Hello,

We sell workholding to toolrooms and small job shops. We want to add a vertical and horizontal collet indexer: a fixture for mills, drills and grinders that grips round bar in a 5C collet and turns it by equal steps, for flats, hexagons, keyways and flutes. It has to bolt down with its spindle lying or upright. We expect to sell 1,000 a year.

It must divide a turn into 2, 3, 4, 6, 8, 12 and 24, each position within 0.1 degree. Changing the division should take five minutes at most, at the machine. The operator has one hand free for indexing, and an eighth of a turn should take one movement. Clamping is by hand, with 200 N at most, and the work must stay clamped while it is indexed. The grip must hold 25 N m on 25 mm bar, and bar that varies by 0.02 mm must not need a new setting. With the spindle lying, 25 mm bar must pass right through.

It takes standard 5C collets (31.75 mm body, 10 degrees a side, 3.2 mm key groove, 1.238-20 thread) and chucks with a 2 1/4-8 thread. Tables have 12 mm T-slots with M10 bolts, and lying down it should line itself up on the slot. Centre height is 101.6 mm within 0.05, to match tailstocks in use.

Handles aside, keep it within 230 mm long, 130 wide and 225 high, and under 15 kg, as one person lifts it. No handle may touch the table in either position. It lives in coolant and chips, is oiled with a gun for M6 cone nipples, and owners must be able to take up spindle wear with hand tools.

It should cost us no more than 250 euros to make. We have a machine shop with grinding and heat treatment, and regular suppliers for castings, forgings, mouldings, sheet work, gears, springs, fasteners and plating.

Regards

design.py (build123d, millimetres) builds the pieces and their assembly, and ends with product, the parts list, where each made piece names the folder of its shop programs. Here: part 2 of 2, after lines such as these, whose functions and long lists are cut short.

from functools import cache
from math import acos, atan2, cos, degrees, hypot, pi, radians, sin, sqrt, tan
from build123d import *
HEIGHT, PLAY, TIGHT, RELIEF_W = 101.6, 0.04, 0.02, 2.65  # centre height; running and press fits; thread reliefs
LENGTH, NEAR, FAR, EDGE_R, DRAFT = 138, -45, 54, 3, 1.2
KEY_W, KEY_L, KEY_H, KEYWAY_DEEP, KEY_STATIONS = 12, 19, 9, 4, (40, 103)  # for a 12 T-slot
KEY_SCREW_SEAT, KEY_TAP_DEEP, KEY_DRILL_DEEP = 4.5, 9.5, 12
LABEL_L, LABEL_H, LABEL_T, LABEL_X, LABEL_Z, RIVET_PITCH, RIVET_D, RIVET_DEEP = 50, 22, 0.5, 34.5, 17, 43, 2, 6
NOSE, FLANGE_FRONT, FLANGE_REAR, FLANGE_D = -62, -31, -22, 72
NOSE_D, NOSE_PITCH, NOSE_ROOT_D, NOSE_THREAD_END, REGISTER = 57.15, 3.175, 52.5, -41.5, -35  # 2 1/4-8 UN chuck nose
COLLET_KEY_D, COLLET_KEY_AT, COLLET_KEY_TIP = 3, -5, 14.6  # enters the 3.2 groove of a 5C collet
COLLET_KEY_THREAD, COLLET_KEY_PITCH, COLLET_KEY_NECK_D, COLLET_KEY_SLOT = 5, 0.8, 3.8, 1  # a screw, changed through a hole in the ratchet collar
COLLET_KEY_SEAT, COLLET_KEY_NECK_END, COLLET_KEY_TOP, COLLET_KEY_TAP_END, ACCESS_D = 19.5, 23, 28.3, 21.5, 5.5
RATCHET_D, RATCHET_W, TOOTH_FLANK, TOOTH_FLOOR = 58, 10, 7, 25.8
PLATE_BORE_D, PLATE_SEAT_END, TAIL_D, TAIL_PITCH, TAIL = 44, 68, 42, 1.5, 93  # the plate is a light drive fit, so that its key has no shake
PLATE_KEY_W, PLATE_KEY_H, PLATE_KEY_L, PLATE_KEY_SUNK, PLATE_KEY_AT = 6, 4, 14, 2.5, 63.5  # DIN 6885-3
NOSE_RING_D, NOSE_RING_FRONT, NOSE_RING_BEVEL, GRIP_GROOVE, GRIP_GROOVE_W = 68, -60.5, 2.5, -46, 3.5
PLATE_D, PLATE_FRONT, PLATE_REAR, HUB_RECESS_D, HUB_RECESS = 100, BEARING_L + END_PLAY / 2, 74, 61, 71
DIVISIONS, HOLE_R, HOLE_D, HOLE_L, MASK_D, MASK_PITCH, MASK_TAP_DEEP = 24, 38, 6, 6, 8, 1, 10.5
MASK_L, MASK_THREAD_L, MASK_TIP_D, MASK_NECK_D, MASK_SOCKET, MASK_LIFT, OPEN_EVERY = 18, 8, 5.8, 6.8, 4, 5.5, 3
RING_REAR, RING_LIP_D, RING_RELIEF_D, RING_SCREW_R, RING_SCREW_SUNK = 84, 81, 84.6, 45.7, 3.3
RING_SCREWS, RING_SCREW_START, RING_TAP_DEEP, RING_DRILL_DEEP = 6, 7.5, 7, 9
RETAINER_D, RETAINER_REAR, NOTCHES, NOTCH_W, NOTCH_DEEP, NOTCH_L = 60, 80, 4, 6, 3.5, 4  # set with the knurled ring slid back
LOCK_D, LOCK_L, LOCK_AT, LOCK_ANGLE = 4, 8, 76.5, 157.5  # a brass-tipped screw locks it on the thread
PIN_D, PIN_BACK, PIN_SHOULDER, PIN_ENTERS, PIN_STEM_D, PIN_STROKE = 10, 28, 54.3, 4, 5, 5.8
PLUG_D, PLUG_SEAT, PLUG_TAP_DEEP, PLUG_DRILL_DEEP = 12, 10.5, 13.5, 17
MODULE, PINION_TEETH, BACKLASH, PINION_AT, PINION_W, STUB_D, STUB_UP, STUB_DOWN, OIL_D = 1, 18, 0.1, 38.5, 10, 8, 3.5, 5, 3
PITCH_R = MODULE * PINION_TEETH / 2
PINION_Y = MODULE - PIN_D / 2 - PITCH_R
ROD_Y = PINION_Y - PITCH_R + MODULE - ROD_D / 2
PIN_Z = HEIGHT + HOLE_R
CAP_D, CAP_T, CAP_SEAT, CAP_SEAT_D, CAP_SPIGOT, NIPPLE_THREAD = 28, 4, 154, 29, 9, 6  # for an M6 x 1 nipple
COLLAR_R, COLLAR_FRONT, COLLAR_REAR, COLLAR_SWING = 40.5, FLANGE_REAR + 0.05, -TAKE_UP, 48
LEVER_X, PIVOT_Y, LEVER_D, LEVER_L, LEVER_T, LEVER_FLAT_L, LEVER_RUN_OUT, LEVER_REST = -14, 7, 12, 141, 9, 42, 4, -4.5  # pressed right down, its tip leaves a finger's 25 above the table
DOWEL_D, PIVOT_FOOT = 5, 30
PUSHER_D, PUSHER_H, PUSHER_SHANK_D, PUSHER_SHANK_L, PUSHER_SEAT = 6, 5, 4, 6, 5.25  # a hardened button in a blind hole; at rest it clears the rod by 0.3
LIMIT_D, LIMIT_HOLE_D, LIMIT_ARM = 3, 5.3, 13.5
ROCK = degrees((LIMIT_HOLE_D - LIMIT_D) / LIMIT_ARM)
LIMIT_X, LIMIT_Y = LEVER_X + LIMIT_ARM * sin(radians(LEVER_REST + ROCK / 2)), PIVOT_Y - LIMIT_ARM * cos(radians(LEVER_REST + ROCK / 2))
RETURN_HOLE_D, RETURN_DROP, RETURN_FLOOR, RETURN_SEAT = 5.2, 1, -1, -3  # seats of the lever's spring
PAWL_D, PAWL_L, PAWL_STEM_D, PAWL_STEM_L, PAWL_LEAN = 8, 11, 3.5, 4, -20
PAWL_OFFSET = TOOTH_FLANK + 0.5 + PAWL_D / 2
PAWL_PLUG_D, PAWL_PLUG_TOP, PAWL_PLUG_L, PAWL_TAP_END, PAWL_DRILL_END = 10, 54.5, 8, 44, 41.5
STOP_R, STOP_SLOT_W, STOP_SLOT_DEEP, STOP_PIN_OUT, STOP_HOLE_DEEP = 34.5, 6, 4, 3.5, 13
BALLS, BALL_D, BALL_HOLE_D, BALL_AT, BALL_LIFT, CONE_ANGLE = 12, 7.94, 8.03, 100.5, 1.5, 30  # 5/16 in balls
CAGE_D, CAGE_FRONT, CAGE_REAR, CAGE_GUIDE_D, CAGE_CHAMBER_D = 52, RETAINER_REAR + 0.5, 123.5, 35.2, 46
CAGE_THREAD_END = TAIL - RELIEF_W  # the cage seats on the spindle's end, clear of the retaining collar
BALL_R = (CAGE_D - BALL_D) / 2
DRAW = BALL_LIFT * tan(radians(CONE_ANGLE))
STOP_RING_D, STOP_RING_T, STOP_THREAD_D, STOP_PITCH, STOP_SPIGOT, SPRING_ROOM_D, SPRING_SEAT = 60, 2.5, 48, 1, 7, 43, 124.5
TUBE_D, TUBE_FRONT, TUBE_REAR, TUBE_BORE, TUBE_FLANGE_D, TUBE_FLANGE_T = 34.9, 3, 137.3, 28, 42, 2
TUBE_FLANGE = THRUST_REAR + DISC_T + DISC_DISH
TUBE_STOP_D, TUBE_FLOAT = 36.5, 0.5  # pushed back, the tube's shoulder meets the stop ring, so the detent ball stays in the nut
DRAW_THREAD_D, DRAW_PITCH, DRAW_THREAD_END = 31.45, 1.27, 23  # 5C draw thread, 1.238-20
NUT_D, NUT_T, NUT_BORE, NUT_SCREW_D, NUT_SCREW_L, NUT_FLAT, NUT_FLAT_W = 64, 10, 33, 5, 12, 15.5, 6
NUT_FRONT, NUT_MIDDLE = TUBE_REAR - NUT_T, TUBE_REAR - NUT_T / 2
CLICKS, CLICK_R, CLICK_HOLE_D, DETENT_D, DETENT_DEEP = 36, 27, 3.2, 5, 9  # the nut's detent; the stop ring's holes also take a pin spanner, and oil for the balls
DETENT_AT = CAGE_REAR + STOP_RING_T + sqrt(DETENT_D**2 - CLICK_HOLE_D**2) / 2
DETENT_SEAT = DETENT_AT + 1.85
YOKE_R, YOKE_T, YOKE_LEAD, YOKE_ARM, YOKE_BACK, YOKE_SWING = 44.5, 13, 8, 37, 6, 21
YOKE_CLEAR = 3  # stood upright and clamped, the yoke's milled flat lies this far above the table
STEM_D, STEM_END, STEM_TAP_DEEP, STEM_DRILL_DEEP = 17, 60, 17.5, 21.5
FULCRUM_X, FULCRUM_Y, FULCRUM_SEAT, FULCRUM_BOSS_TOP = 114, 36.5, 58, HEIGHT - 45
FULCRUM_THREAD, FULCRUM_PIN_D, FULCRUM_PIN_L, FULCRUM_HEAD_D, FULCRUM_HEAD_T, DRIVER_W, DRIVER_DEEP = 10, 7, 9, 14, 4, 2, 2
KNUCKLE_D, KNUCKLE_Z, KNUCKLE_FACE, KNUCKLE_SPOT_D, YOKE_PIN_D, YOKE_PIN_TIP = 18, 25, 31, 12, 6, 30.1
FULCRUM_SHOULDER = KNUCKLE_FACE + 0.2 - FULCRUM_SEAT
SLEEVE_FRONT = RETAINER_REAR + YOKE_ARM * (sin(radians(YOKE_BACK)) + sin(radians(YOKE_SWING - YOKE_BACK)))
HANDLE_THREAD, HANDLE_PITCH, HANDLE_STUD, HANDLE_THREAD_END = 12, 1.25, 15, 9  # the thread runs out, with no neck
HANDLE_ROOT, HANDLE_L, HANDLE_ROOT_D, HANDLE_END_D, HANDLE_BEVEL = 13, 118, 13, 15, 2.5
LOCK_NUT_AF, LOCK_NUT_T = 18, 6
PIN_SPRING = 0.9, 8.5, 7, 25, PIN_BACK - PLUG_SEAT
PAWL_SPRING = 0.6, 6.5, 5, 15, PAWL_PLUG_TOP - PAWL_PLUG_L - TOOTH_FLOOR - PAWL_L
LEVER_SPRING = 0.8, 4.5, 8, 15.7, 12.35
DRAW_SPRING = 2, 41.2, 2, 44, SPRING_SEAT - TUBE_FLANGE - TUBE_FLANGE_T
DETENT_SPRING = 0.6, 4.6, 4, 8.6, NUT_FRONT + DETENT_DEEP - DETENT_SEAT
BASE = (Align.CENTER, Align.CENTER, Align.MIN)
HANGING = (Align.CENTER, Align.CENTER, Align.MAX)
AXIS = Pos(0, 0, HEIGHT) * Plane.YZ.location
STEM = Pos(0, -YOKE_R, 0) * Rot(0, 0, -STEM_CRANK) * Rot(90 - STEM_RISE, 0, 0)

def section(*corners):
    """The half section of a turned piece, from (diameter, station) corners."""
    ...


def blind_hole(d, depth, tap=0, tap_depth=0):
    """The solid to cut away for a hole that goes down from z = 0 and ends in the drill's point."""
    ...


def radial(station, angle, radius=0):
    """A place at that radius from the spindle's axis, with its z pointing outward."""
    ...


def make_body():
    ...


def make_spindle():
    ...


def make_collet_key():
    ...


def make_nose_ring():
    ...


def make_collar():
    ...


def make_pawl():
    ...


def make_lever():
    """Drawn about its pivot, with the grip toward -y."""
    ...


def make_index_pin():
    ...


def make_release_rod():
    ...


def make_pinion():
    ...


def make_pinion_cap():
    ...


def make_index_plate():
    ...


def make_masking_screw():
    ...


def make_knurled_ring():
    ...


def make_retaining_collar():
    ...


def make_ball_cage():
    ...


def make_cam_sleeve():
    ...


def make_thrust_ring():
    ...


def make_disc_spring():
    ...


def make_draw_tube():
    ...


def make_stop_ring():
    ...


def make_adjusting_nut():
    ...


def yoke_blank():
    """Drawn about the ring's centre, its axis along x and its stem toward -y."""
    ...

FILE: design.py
def make_yoke():
    with BuildPart() as yoke:
        add(yoke_blank())
        with Locations((-YOKE_LEAD, 0, 0)):
            Hole((YOKE_PIN_D - TIGHT) / 2)
        with Locations((-YOKE_LEAD, YOKE_ARM, 0)):
            Hole(FULCRUM_PIN_D / 2)
            with Locations(*[Rot(turn, 0, 0) * Pos(0, 0, KNUCKLE_FACE) for turn in (0, 180)]):
                Cylinder(KNUCKLE_SPOT_D / 2, YOKE_R, align=BASE, mode=Mode.SUBTRACT)
        with Locations(STEM * Pos(0, 0, STEM_END)):
            add(blind_hole(HANDLE_THREAD - 1.2, STEM_DRILL_DEEP, HANDLE_THREAD, STEM_TAP_DEEP), mode=Mode.SUBTRACT)
        # Flat on the rear, parallel to the body's rear face when clamped
        with Locations(Pos(-YOKE_LEAD, YOKE_ARM, 0) * Rot(0, 0, -YOKE_BACK) * Pos(LENGTH - YOKE_CLEAR - FULCRUM_X, 0, 0)):
            Box(YOKE_T, 3 * YOKE_R, 3 * YOKE_R, align=(Align.MIN, Align.MAX, Align.CENTER), mode=Mode.SUBTRACT)
    return yoke.part


def make_fulcrum_screw():
    shoulder, pin, root = FULCRUM_SHOULDER, FULCRUM_PIN_D - PLAY, FULCRUM_THREAD - 2.2
    tip = shoulder - FULCRUM_PIN_L
    with BuildPart() as screw:
        revolve(section((0, tip), (pin - 1, tip), (pin, tip + 0.5), (pin, shoulder), (FULCRUM_THREAD - 0.8, shoulder), (FULCRUM_THREAD, shoulder + 0.4), (FULCRUM_THREAD, -RELIEF_W), (root, -RELIEF_W), (root, 0),
                        (FULCRUM_HEAD_D, 0), (FULCRUM_HEAD_D, FULCRUM_HEAD_T - 0.5), (FULCRUM_HEAD_D - 1, FULCRUM_HEAD_T), (0, FULCRUM_HEAD_T)), Axis.Z)
        with Locations((0, 0, FULCRUM_HEAD_T)):
            Box(2 * FULCRUM_HEAD_D, DRIVER_W, DRIVER_DEEP, align=HANGING, mode=Mode.SUBTRACT)
    return screw.part


def handle_profile():
    """Stations run from the end of the yoke's stem."""
    return [(HANDLE_THREAD - 2, -HANDLE_STUD), (HANDLE_THREAD, 1 - HANDLE_STUD), (HANDLE_THREAD, HANDLE_ROOT - 2), (HANDLE_ROOT_D, HANDLE_ROOT),
            (HANDLE_END_D, HANDLE_L - HANDLE_BEVEL), (HANDLE_END_D - 2 * HANDLE_BEVEL, HANDLE_L)]


def make_handle():
    with BuildPart() as handle:
        revolve(section((0, -HANDLE_STUD), *handle_profile(), (0, HANDLE_L)), Axis.Z)
    return handle.part


def make_base_key():
    with BuildPart() as key:
        Box(KEY_L, KEY_W - TIGHT, KEY_H, align=BASE)
        with Locations((0, 0, KEY_H)):
            CounterBoreHole(4.5 / 2, 4, KEY_H - KEY_SCREW_SEAT)
    return key.part


def make_nameplate():
    with BuildPart() as plate:
        with BuildSketch():
            RectangleRounded(LABEL_L, LABEL_H, 1)
            with GridLocations(RIVET_PITCH, 0, 2, 1):
                Circle(RIVET_D / 2 + 0.15, mode=Mode.SUBTRACT)
        extrude(amount=LABEL_T)
    return plate.part


def make_spring(wire, outer, coils, free, fitted):
    with BuildPart() as spring:
        Cylinder(outer / 2, fitted, align=BASE)
        Hole(outer / 2 - wire)
    return spring.part


def make_cap_screw(d, length, head, socket):
    with BuildPart() as screw:
        Cylinder(d / 2, length, align=HANGING)
        Cylinder(head / 2, d, align=BASE)
        chamfer(screw.edges().sort_by(Axis.Z)[0], 0.12 * d)
        chamfer(screw.edges().sort_by(Axis.Z)[-1], 0.1 * d)
        with BuildSketch(Plane.XY.offset(d)):
            RegularPolygon(socket / 2, 6, major_radius=False)
        extrude(amount=-0.55 * d, mode=Mode.SUBTRACT)
    return screw.part


def make_set_screw(d, length):
    with BuildPart() as screw:
        Cylinder(d / 2, length, align=HANGING)
        chamfer(screw.edges().sort_by(Axis.Z)[0], min(0.6, 0.12 * d))
        with BuildSketch():
            RegularPolygon(d / 4, 6, major_radius=False)
        extrude(amount=-0.39 * length, mode=Mode.SUBTRACT)
    return screw.part


def make_dowel(d, length):
    with BuildPart() as dowel:
        Cylinder(d / 2, length, align=BASE)
        chamfer(dowel.edges().filter_by(GeomType.CIRCLE), d / 10)
    return dowel.part


def make_yoke_pin():
    """Its puller thread is drawn at the core size"""
    with BuildPart() as pin:
        add(make_dowel(YOKE_PIN_D, 20))
        with Locations((0, 0, 20)):
            add(blind_hole(3.3, 10), mode=Mode.SUBTRACT)
    return pin.part


def make_pusher():
    with BuildPart() as button:
        Cylinder(PUSHER_D / 2, PUSHER_H, align=BASE)
        Cylinder(PUSHER_SHANK_D / 2, PUSHER_SHANK_L, align=HANGING)
        chamfer([button.edges().sort_by(Axis.Z)[k] for k in (0, -1)], 0.3)
    return button.part


def make_lock_nut():
    corners = LOCK_NUT_AF + 3
    with BuildPart() as nut:
        with BuildSketch():
            RegularPolygon(LOCK_NUT_AF / 2, 6, major_radius=False)
        extrude(amount=LOCK_NUT_T)
        revolve(section((HANDLE_THREAD, 0), (LOCK_NUT_AF, 0), (corners, 1.2), (corners, LOCK_NUT_T - 1.2), (LOCK_NUT_AF, LOCK_NUT_T), (HANDLE_THREAD, LOCK_NUT_T)), Axis.Z, mode=Mode.INTERSECT)
    return nut.part


def make_plate_key():
    with BuildPart() as key:
        with BuildSketch():
            SlotOverall(PLATE_KEY_L, PLATE_KEY_W)
        extrude(amount=PLATE_KEY_H)
    return key.part


def make_nipple():
    with BuildPart() as nipple:
        with BuildSketch():
            RegularPolygon(3.5, 6, major_radius=False)
        extrude(amount=3.5)
        revolve(section((0, -5), (NIPPLE_THREAD, -5), (NIPPLE_THREAD, 3.5), (4.8, 5), (4.8, 6), (6.8, 8, 2), (4, 11), (0, 11)), Axis.Z)
        Hole(1)
    return nipple.part


def make_rivet():
    with BuildPart() as rivet:
        revolve(section((0, -5), (RIVET_D, -5), (RIVET_D, 0), (3.7, 0), (3.7, 1.4, 1.3), (0, 1.4)), Axis.Z)
    return rivet.part


def make_ball(d):
    with BuildPart() as ball:
        Sphere(d / 2)
    return ball.part


if __name__ == "__main__":
    base = Pos(0, 0, KEY_H - KEYWAY_DEEP)  # the keys reach below the base, into the table's slot
    axis, up = base * AXIS, Rot(-90, 0, 0)
    lever_at = base * Pos(LEVER_X, PIVOT_Y, PIN_Z) * Rot(0, 0, LEVER_REST)
    pawl_at = axis * Rot(0, 0, PAWL_LEAN) * Pos(PAWL_OFFSET, TOOTH_FLOOR, LEVER_X) * up
    lever_spring_at = base * Pos(RETURN_SEAT, -0.2, PIN_Z - RETURN_DROP) * Rot(0, -90, 0)
    fulcrum_at, pinion_at, cap_at = base * Pos(FULCRUM_X, FULCRUM_Y, HEIGHT), base * Pos(PINION_AT, PINION_Y, PIN_Z), base * Pos(PINION_AT, PINION_Y, CAP_SEAT)
    pin_at, rod_at = axis * Pos(0, HOLE_R, 0), axis * Pos(ROD_Y, HOLE_R, 0)
    yoke_at = fulcrum_at * Rot(0, 0, YOKE_BACK) * Pos(YOKE_LEAD, -YOKE_ARM, 0)
    stem_at = yoke_at * STEM * Pos(0, 0, STEM_END)
    lock_at, nut_screw_at = axis * radial(LOCK_AT, LOCK_ANGLE, TAIL_D / 2 + LOCK_L), axis * radial(NUT_MIDDLE, 180, NUT_FLAT + NUT_SCREW_L)
    detent_at, detent_spring_at = axis * Pos(CLICK_R, 0, DETENT_AT), axis * Pos(CLICK_R, 0, DETENT_SEAT)
    draw_spring_at = axis * Pos(0, 0, TUBE_FLANGE + TUBE_FLANGE_T)
    label_at = base * Pos(LABEL_X, NEAR, LABEL_Z) * Rot(90, 0, 0)
    keys_at = [base * Pos(x, 0, KEYWAY_DEEP) * Rot(180, 0, 0) for x in KEY_STATIONS]
    masks_at = [axis * Rot(0, 0, 360 * k / DIVISIONS) * Pos(0, HOLE_R, PLATE_FRONT + MASK_LIFT * (k % OPEN_EVERY == 0)) for k in range(DIVISIONS)]
    balls_at = [axis * place * Pos(0, 0, BALL_AT) for place in PolarLocations(BALL_R, BALLS)]
    base_key, key_screw, ring_screw = make_base_key(), make_cap_screw(4, 12, 7, 3), make_cap_screw(3, 12, 5.5, 2.5)
    mask, ball, rivet, yoke_pin, fulcrum_screw = make_masking_screw(), make_ball(BALL_D), make_rivet(), make_yoke_pin(), make_fulcrum_screw()
    assembly = Compound(children=[
        base * make_body(),  # Body-1
        *[place * base_key for place in keys_at],  # Base key
        *[place * Pos(0, 0, KEY_SCREW_SEAT) * key_screw for place in keys_at],  # Key screw
        label_at * make_nameplate(),  # Nameplate-1
        *[label_at * Pos(s * RIVET_PITCH / 2, 0, LABEL_T) * rivet for s in (-1, 1)],  # Drive rivet
        axis * Pos(0, -STOP_R, -STOP_PIN_OUT) * make_dowel(DOWEL_D, 14),  # Stop pin-1
        pin_at * make_index_pin(),  # Index pin-1
        pin_at * Pos(0, 0, PLUG_SEAT) * make_spring(*PIN_SPRING),  # Pin spring-1
        pin_at * Pos(0, 0, PLUG_SEAT - 10) * Rot(180, 0, 0) * make_set_screw(PLUG_D, 10),  # Pin plug-1
        rod_at * make_release_rod(),  # Release rod-1
        pinion_at * Rot(0, 0, 90) * make_pinion(),  # Pinion-1
        cap_at * make_pinion_cap(),  # Pinion cap-1
        cap_at * Pos(0, 0, CAP_T) * make_nipple(),  # Oil nipple-1
        axis * make_spindle(),  # Spindle-1
        axis * radial(COLLET_KEY_AT, 0) * make_collet_key(),  # Collet key-1
        axis * make_nose_ring(),  # Nose ring-1
        axis * make_collar(),  # Ratchet collar-1
        pawl_at * make_pawl(),  # Pawl-1
        pawl_at * Pos(0, 0, PAWL_L) * make_spring(*PAWL_SPRING),  # Pawl spring-1
        pawl_at * Pos(0, 0, PAWL_PLUG_TOP - TOOTH_FLOOR) * make_set_screw(PAWL_PLUG_D, PAWL_PLUG_L),  # Pawl plug-1
        lever_at * make_lever(),  # Index lever-1
        lever_at * Pos(PUSHER_SEAT, ROD_Y - PIVOT_Y, 0) * Rot(0, 90, 0) * make_pusher(),  # Pusher pin-1
        lever_spring_at * make_spring(*LEVER_SPRING),  # Lever spring-1
        base * Pos(LEVER_X, PIVOT_Y, HEIGHT + PIVOT_FOOT) * make_dowel(DOWEL_D, 24),  # Pivot pin-1
        base * Pos(LIMIT_X, LIMIT_Y, HEIGHT + PIVOT_FOOT) * make_dowel(LIMIT_D, 22),  # Limit pin-1
        axis * Plane((PLATE_BORE_D / 2 - PLATE_KEY_SUNK, 0, PLATE_KEY_AT), (0, 0, 1), (1, 0, 0)).location * make_plate_key(),  # Plate key-1
        axis * make_index_plate(),  # Index plate-1
        *[place * mask for place in masks_at],  # Masking screw
        axis * make_knurled_ring(),  # Knurled ring-1
        *[axis * place * Pos(0, 0, RING_REAR - RING_SCREW_SUNK) * ring_screw for place in PolarLocations(RING_SCREW_R, RING_SCREWS, RING_SCREW_START)],  # Ring screw
        axis * make_retaining_collar(),  # Retaining collar-1
        lock_at * make_set_screw(LOCK_D, LOCK_L),  # Lock screw-1
        axis * make_ball_cage(),  # Ball cage-1
        *[place * ball for place in balls_at],  # Ball
        axis * make_cam_sleeve(),  # Cam sleeve-1
        axis * make_thrust_ring(),  # Thrust ring-1
        axis * make_disc_spring(),  # Disc spring-1
        axis * make_draw_tube(),  # Draw tube-1
        draw_spring_at * make_spring(*DRAW_SPRING),  # Draw spring-1
        axis * make_stop_ring(),  # Stop ring-1
        axis * make_adjusting_nut(),  # Adjusting nut-1
        nut_screw_at * make_set_screw(NUT_SCREW_D, NUT_SCREW_L),  # Nut screw-1
        detent_at * make_ball(DETENT_D),  # Detent ball-1
        detent_spring_at * make_spring(*DETENT_SPRING),  # Detent spring-1
        yoke_at * make_yoke(),  # Yoke-1
        *[yoke_at * Rot(turn, 0, 0) * Pos(-YOKE_LEAD, 0, YOKE_PIN_TIP) * yoke_pin for turn in (0, 180)],  # Yoke pin
        *[fulcrum_at * Rot(turn, 0, 0) * Pos(0, 0, FULCRUM_SEAT) * fulcrum_screw for turn in (0, 180)],  # Fulcrum screw
        stem_at * make_lock_nut(),  # Lock nut-1
        stem_at * make_handle(),  # Handle-1
    ])

    def copies(name, count):
        return [f"{name}-{k + 1}" for k in range(count)]

    def made(folder, material, finish, **more):
        return {"folder": folder, "material": material, "finish": finish, **more}

    def thread(male, d, pitch, start, end):
        return {"male": male, "d": d, "pitch": pitch, "from": [0, 0, start], "to": [0, 0, end]}

    def put(names, way, travel):
        return {"put": names if isinstance(names, list) else [names], "from": list(way), "travel": travel}

    def spring(copy, place, length, first, second):
        return {"copy": copy, "from": [first, list(place.position)], "to": [second, list((place * Pos(0, 0, length)).position)]}

    def joint(name, kind, on, at, way, **more):
        return {"name": name, "type": kind, "on": on, "moves": name, "at": list(at), "axis": list(way), **more}

    FRONT, REAR, TOP, UNDER, SIDE, CENTRE = (-1, 0, 0), (1, 0, 0), (0, 0, 1), (0, 0, -1), (0, -1, 0), axis.position
    PAINT, BLACK, CASE, ALLOY, C45 = "silver paint", "blackened steel", "case-hardening steel 16MnCr5", "alloy steel 42CrMo4", "steel C45"
    pawl_way, stem_way, ball_ways = pawl_at.z_axis.direction, stem_at.z_axis.direction, [place.x_axis.direction for place in balls_at]
    masks, step = copies("Masking screw", DIVISIONS), 360 / DIVISIONS * OPEN_EVERY
    product = {
        "name": "Vertical and horizontal 5C collet indexer",
        "yearly": 1000,
        "pieces": {
            "Body": made("body", "cast iron", PAINT),
            "Base key": made("base_key", C45, "steel"),
            "Nameplate": made("nameplate", "brass C260", "#a55a40 paint"),
            "Index pin": made("index_pin", "bearing steel 100Cr6", "steel"),
            "Release rod": made("release_rod", CASE, BLACK),
            "Pinion": made("pinion", CASE, "steel"),
            "Pinion cap": made("pinion_cap", "free-cutting steel 11SMnPb30", BLACK),
            "Spindle": made("spindle", CASE, "steel", threads=[thread(True, NOSE_D, NOSE_PITCH, NOSE, NOSE_THREAD_END), thread(True, TAIL_D, TAIL_PITCH, HUB_RECESS, TAIL),
                {"male": False, "d": COLLET_KEY_THREAD, "pitch": COLLET_KEY_PITCH, "from": [RATCHET_D / 2, 0, COLLET_KEY_AT], "to": [COLLET_KEY_TAP_END, 0, COLLET_KEY_AT]}]),
            "Collet key": made("collet_key", ALLOY, "steel", threads=[thread(True, COLLET_KEY_THREAD, COLLET_KEY_PITCH, COLLET_KEY_NECK_END, COLLET_KEY_TOP)]),
            "Nose ring": made("nose_ring", C45, BLACK, threads=[thread(False, NOSE_D, NOSE_PITCH, NOSE_RING_FRONT, NOSE_THREAD_END)]),
            "Ratchet collar": made("ratchet_collar", "ductile iron", PAINT),
            "Pawl": made("pawl", "tool steel O1", "steel"),
            "Index lever": made("index_lever", C45, BLACK),
            "Index plate": made("index_plate", "nitriding steel 31CrMoV9", "steel", threads=[
                {"male": False, "d": MASK_D, "pitch": MASK_PITCH, "from": [p.position.X, p.position.Y, PLATE_REAR], "to": [p.position.X, p.position.Y, PLATE_REAR - MASK_TAP_DEEP]}
                for p in PolarLocations(HOLE_R, DIVISIONS)]),
            "Masking screw": made("masking_screw", "bolt steel 23MnB4", BLACK, threads=[thread(True, MASK_D, MASK_PITCH, MASK_L - MASK_THREAD_L, MASK_L)]),
            "Knurled ring": made("knurled_ring", C45, BLACK),
            "Retaining collar": made("retaining_collar", C45, BLACK, threads=[thread(False, TAIL_D, TAIL_PITCH, HUB_RECESS, RETAINER_REAR)]),
            "Ball cage": made("ball_cage", CASE, BLACK, threads=[thread(False, TAIL_D, TAIL_PITCH, CAGE_FRONT, CAGE_THREAD_END),
                                                                  thread(False, STOP_THREAD_D, STOP_PITCH, CAGE_REAR - STOP_SPIGOT - 1, CAGE_REAR)]),
            "Cam sleeve": made("cam_sleeve", "bearing steel 100Cr6", BLACK),
            "Thrust ring": made("thrust_ring", "bearing steel 100Cr6", "steel"),
            "Disc spring": made("disc_spring", ALLOY, BLACK),
            "Draw tube": made("draw_tube", ALLOY, BLACK, threads=[thread(False, DRAW_THREAD_D, DRAW_PITCH, TUBE_FRONT, DRAW_THREAD_END)]),
            "Stop ring": made("stop_ring", C45, BLACK, threads=[thread(True, STOP_THREAD_D, STOP_PITCH, CAGE_REAR - STOP_SPIGOT, CAGE_REAR - 2)]),
            "Adjusting nut": made("adjusting_nut", C45, BLACK),
            "Yoke": made("yoke", "ductile iron", PAINT, threads=[
                {"male": False, "d": HANDLE_THREAD, "pitch": HANDLE_PITCH, "from": list((STEM * Pos(0, 0, STEM_END)).position), "to": list((STEM * Pos(0, 0, STEM_END - STEM_TAP_DEEP)).position)}]),
            "Fulcrum screw": made("fulcrum_screw", ALLOY, BLACK, threads=[thread(True, FULCRUM_THREAD, 1.5, FULCRUM_SHOULDER, -RELIEF_W)]),
            "Handle": made("handle", ALLOY, "chrome", threads=[thread(True, HANDLE_THREAD, HANDLE_PITCH, -HANDLE_STUD, HANDLE_THREAD_END)]),
            **{name: made(name.lower().replace(" ", "_"), "spring steel", "steel") for name in ("Pin spring", "Pawl spring", "Lever spring", "Draw spring", "Detent spring")},
            "Key screw": {"bought": "ISO4762 M4x12"},
            "Ring screw": {"bought": "ISO4762 M3x12"},
            "Pin plug": {"bought": "ISO4026 M12x10", "finish": BLACK},
            "Pawl plug": {"bought": "ISO4026 M10x8", "finish": BLACK},
            "Nut screw": {"bought": "ISO4026 M5x12", "finish": BLACK},
            "Lock screw": {"bought": "set screw with brass tip GN 913.5 M4x8", "material": "steel", "finish": BLACK, "grams": 0.6, "threads": [thread(True, LOCK_D, 0.7, 0, -LOCK_L)]},
            "Lock nut": {"bought": "ISO4035 M12x1.25"},
            "Stop pin": {"bought": "ISO2338 5x14"},
            "Pusher pin": {"bought": "hardened rest button DIN 6321 A 6x5", "material": "tool steel O1", "finish": BLACK, "grams": 1.7},
            "Pivot pin": {"bought": "ISO2338 5x24"},
            "Limit pin": {"bought": "hardened dowel pin ISO 8734 3x22", "material": "bearing steel 100Cr6", "finish": "steel", "grams": 1.2},
            "Yoke pin": {"bought": "hardened pull-out dowel pin ISO 8735 6x20", "material": "bearing steel 100Cr6", "finish": "steel", "grams": 3.8},
            "Ball": {"bought": "BALL 7.94"},
            "Detent ball": {"bought": "BALL 5"},
            "Plate key": {"bought": "parallel key DIN 6885-3 A 6x4x14", "material": C45, "finish": "steel", "grams": 2},
            "Drive rivet": {"bought": "round head grooved pin ISO 8746 2x5", "material": "steel", "finish": "zinc steel", "grams": 0.2},
            "Oil nipple": {"bought": "lubricating nipple DIN 71412 A M6x1", "material": "brass", "finish": "brass", "grams": 3.5, "threads": [thread(True, NIPPLE_THREAD, 1, 0, -5)]}},
        "bodies": {
            "frame": ["Body-1"],
            "spindle": ["Spindle-1", "Collet key-1", "Nose ring-1", "Plate key-1", "Index plate-1", *masks[:-1], "Knurled ring-1", *copies("Ring screw", RING_SCREWS),
                        "Retaining collar-1", "Lock screw-1", "Ball cage-1", "Stop ring-1", "Draw spring-1"],
            "mask": masks[-1:],  # every masking screw is set like this one
            "collar": ["Ratchet collar-1", "Pivot pin-1", "Limit pin-1", "Pawl plug-1", "Pawl spring-1", "Lever spring-1"],
            "lever": ["Index lever-1", "Pusher pin-1"],
            "pawl": ["Pawl-1"], "rod": ["Release rod-1"], "pinion": ["Pinion-1"], "pin": ["Index pin-1"],
            "closer": ["Yoke-1", *copies("Yoke pin", 2), "Lock nut-1", "Handle-1"],
            "sleeve": ["Cam sleeve-1"],
            **{f"ball {k + 1}": [f"Ball-{k + 1}"] for k in range(BALLS)},
            "thrust": ["Thrust ring-1", "Disc spring-1"],
            "draw": ["Draw tube-1", "Adjusting nut-1", "Nut screw-1", "Detent spring-1"],
            "detent": ["Detent ball-1"]},
        "joins": [["Stop pin-1", "Body-1", "press"], ["Pinion cap-1", "Body-1", "press"], *[[name, "Body-1", "press"] for name in copies("Drive rivet", 2)],
                  ["Pivot pin-1", "Ratchet collar-1", "press"], ["Limit pin-1", "Ratchet collar-1", "press"],
                  ["Pusher pin-1", "Index lever-1", "press"], ["Index plate-1", "Spindle-1", "press"], *[[name, "Yoke-1", "press"] for name in copies("Yoke pin", 2)],
                  ["Pin plug-1", "Body-1", "glue"], ["Pawl plug-1", "Ratchet collar-1", "glue"]],  # thread locker, as the plugs have no head to seat on
        "joints": [
            joint("spindle", "hinge", "frame", CENTRE, REAR, after={"lever": ROCK}, holds_by=["Index pin-1", "Index plate-1"]),
            joint("mask", "screw", "spindle", masks_at[-1].position, REAR, pitch=MASK_PITCH, range=[0, 360 * MASK_LIFT / MASK_PITCH]),
            joint("collar", "hinge", "frame", CENTRE, REAR, range=[0, COLLAR_SWING], holds_by=["Pawl-1", "Spindle-1"]),
            joint("lever", "hinge", "collar", lever_at.position, TOP, range=[0, ROCK], holds_by="hand"),
            joint("pawl", "slide", "collar", pawl_at.position, pawl_way, range=[0, 3.5]),
            joint("rod", "slide", "frame", rod_at.position, REAR, range=[0, PIN_STROKE]),
            joint("pinion", "hinge", "frame", pinion_at.position, TOP, range=[0, degrees(PIN_STROKE / PITCH_R)]),
            joint("pin", "slide", "frame", pin_at.position, FRONT, range=[0, PIN_STROKE]),
            joint("closer", "hinge", "frame", fulcrum_at.position, TOP, range=[-YOKE_SWING, 0], holds_by=["Cam sleeve-1", "Ball-1"]),
            # The sleeve slides on the ball cage, and turns with the spindle inside the yoke
            joint("sleeve", "slide", "frame", CENTRE, REAR, range=[RETAINER_REAR - SLEEVE_FRONT, 0]),
            *[joint(f"ball {k + 1}", "slide", "spindle", balls_at[k].position, ball_ways[k], range=[0, BALL_LIFT]) for k in range(BALLS)],
            joint("thrust", "slide", "spindle", CENTRE, REAR, range=[-DRAW, 0]),
            joint("draw", "turn-slide", "spindle", CENTRE, REAR, range=[-DRAW, TUBE_FLOAT], holds_by=["Detent ball-1", "Stop ring-1"]),
            joint("detent", "slide", "draw", detent_at.position, REAR, range=[0, 1.5])],
        "stops": [{"joint": "collar", "at": at, "between": ["Ratchet collar-1", "Stop pin-1"]} for at in (0, COLLAR_SWING)]
                 + [{"joint": "lever", "at": at, "between": ["Index lever-1", "Limit pin-1"]} for at in (0, ROCK)]
                 + [{"joint": "mask", "at": 0, "between": [masks[-1], "Index plate-1"]}, {"joint": "mask", "at": 360 * MASK_LIFT / MASK_PITCH, "between": [masks[-1], "Knurled ring-1"]}]
                 + [{"joint": "closer", "at": 0, "between": ["Cam sleeve-1", "Stop ring-1"]}, {"joint": "closer", "at": -YOKE_SWING, "between": ["Cam sleeve-1", "Retaining collar-1"]}]
                 + [{"joint": "draw.slide", "at": TUBE_FLOAT, "between": ["Draw tube-1", "Stop ring-1"]}],
        "loops": [{"between": ["sleeve", "closer"], "type": "slot", "at": list((yoke_at * Pos(-YOKE_LEAD, 0, YOKE_PIN_TIP + 1)).position), "axis": list(TOP), "along": list(SIDE)}],
        "couples": [{"follows": "pinion", "drive": "rod", "ratio": degrees(1 / PITCH_R), "between": ["Pinion-1", "Release rod-1"]},
                    {"follows": "pin", "drive": "pinion", "ratio": radians(PITCH_R), "between": ["Index pin-1", "Pinion-1"]}],
        "followers": [{"joint": "rod", "between": ["Release rod-1", "Pusher pin-1"], "pushed": True},
                      {"joint": "pawl", "between": ["Pawl-1", "Spindle-1"], "toward": -1},
                      *[{"joint": f"ball {k + 1}", "between": [f"Ball-{k + 1}", "Cam sleeve-1"], "toward": 1} for k in range(BALLS)],
                      {"joint": "thrust", "between": ["Thrust ring-1", "Ball-1"], "toward": -1},
                      {"joint": "draw.slide", "between": ["Draw tube-1", "Disc spring-1"], "toward": -1},
                      {"joint": "detent", "between": ["Detent ball-1", "Stop ring-1"], "toward": -1}],
        "springs": [spring("Pin spring-1", pin_at * Pos(0, 0, PLUG_SEAT), PIN_SPRING[-1], "frame", "pin"),
                    spring("Pawl spring-1", pawl_at * Pos(0, 0, PAWL_L), PAWL_SPRING[-1], "pawl", "collar"),
                    spring("Lever spring-1", lever_spring_at, LEVER_SPRING[-1], "collar", "lever"),
                    spring("Draw spring-1", draw_spring_at, DRAW_SPRING[-1], "draw", "spindle"),
                    spring("Detent spring-1", detent_spring_at, DETENT_SPRING[-1], "detent", "draw")],
        "order": [
            {"put": ["Body-1"]},
            put("Stop pin-1", FRONT, 15), put("Index pin-1", FRONT, 65), put("Release rod-1", FRONT, 55), put("Pinion-1", TOP, 45),
            put("Pin spring-1", FRONT, 35), put("Pin plug-1", FRONT, 15), put("Pinion cap-1", TOP, 30), put("Oil nipple-1", TOP, 25),
            {"group": "lever", "steps": [{"put": ["Index lever-1"]}, put("Pusher pin-1", lever_at.x_axis.direction, 15)]},
            {"group": "collar", "steps": [{"put": ["Ratchet collar-1"]}, put("Lever spring-1", FRONT, 25), put("@lever", FRONT, 25), put(["Pivot pin-1", "Limit pin-1"], TOP, 30)]},
            {"group": "spindle", "steps": [{"put": ["Spindle-1"]}, put("@collar", REAR, 125), put("Collet key-1", (0, 1, 0), 30),
                                           put("Pawl-1", pawl_way, 40), put("Pawl spring-1", pawl_way, 25), put("Pawl plug-1", pawl_way, 15)]},
            put("@spindle", FRONT, 100), {"put": ["Plate key-1"], "path": [[0, 5, 0], [90, 0, 0]]},
            {"group": "plate", "steps": [{"put": ["Index plate-1"]}, put(masks, REAR, 25)]},
            put("@plate", REAR, 90), put("Retaining collar-1", REAR, 70), put("Lock screw-1", lock_at.z_axis.direction, 35),
            put("Knurled ring-1", REAR, 70), put(copies("Ring screw", RING_SCREWS), REAR, 70),
            {"group": "tube", "steps": [{"put": ["Draw tube-1"]}, put("Disc spring-1", FRONT, 115), put("Thrust ring-1", FRONT, 115)]},
            {"group": "nut", "steps": [{"put": ["Adjusting nut-1"]}, put("Detent spring-1", FRONT, 12), put("Detent ball-1", FRONT, 8)]},
            {"group": "closer", "steps": [{"put": ["Ball cage-1"]}, put("@tube", REAR, 130), *[put(f"Ball-{k + 1}", ball_ways[k], 12) for k in range(BALLS)],
                                          put("Cam sleeve-1", REAR, 55), put("Draw spring-1", REAR, 30), put("Stop ring-1", REAR, 25), put("@nut", REAR, 15), put("Nut screw-1", SIDE, 20),
                                          put("Yoke-1", REAR, 60), put("Yoke pin-1", TOP, 25), put("Yoke pin-2", UNDER, 25)]},
            # The cage is screwed on with a hook spanner while the yoke stands still
            put("@closer", REAR, 140), put("Fulcrum screw-1", TOP, 50), put("Fulcrum screw-2", UNDER, 85),
            {"group": "handle", "steps": [{"put": ["Handle-1"]}, put("Lock nut-1", -stem_way, 25)]}, put("@handle", stem_way, 20),
            put("Nose ring-1", FRONT, 35), put(copies("Base key", 2), UNDER, 10), put(copies("Key screw", 2), UNDER, 20),
            put("Nameplate-1", SIDE, 5), put(copies("Drive rivet", 2), SIDE, 10)],
        "show": [{"move": {"closer": -YOKE_SWING}, "seconds": 0.8}, {"move": {"draw.turn": 90}, "seconds": 0.6}, {"move": {"closer": 0}, "seconds": 0.8}, {"move": {"lever": ROCK}, "seconds": 0.6},
                 {"move": {"collar": step, "spindle": step}, "seconds": 1.6}, {"move": {"lever": 0, "rod": 0}, "seconds": 0.4}, {"move": {"collar": 0}, "seconds": 1.4}],
        "stands": False, "mounted": ["Body-1"],
        "spec": {"size": [None, None, 201], "grams": 12000,
                 "work": [{"drive": "closer", "by": "hand", "out": "draw.slide", "travel": 0.8, "newtons": 5000}, {"drive": "lever", "by": "hand", "out": "pin", "travel": 5, "newtons": 10}],
                 "loads": [{"joint": "spindle", "newton_metres": 40}, {"joint": "closer", "newtons": 150}, {"joint": "lever", "newtons": 150}],
                 "mates": [["Spindle-1", "5C spindle", [NOSE, 0, CENTRE.Z], list(FRONT)], ["Spindle-1", "2 1/4-8 UN"], ["Draw tube-1", "1.238-20 UNS"], ["Base key-1", "tenon 12"]]}}
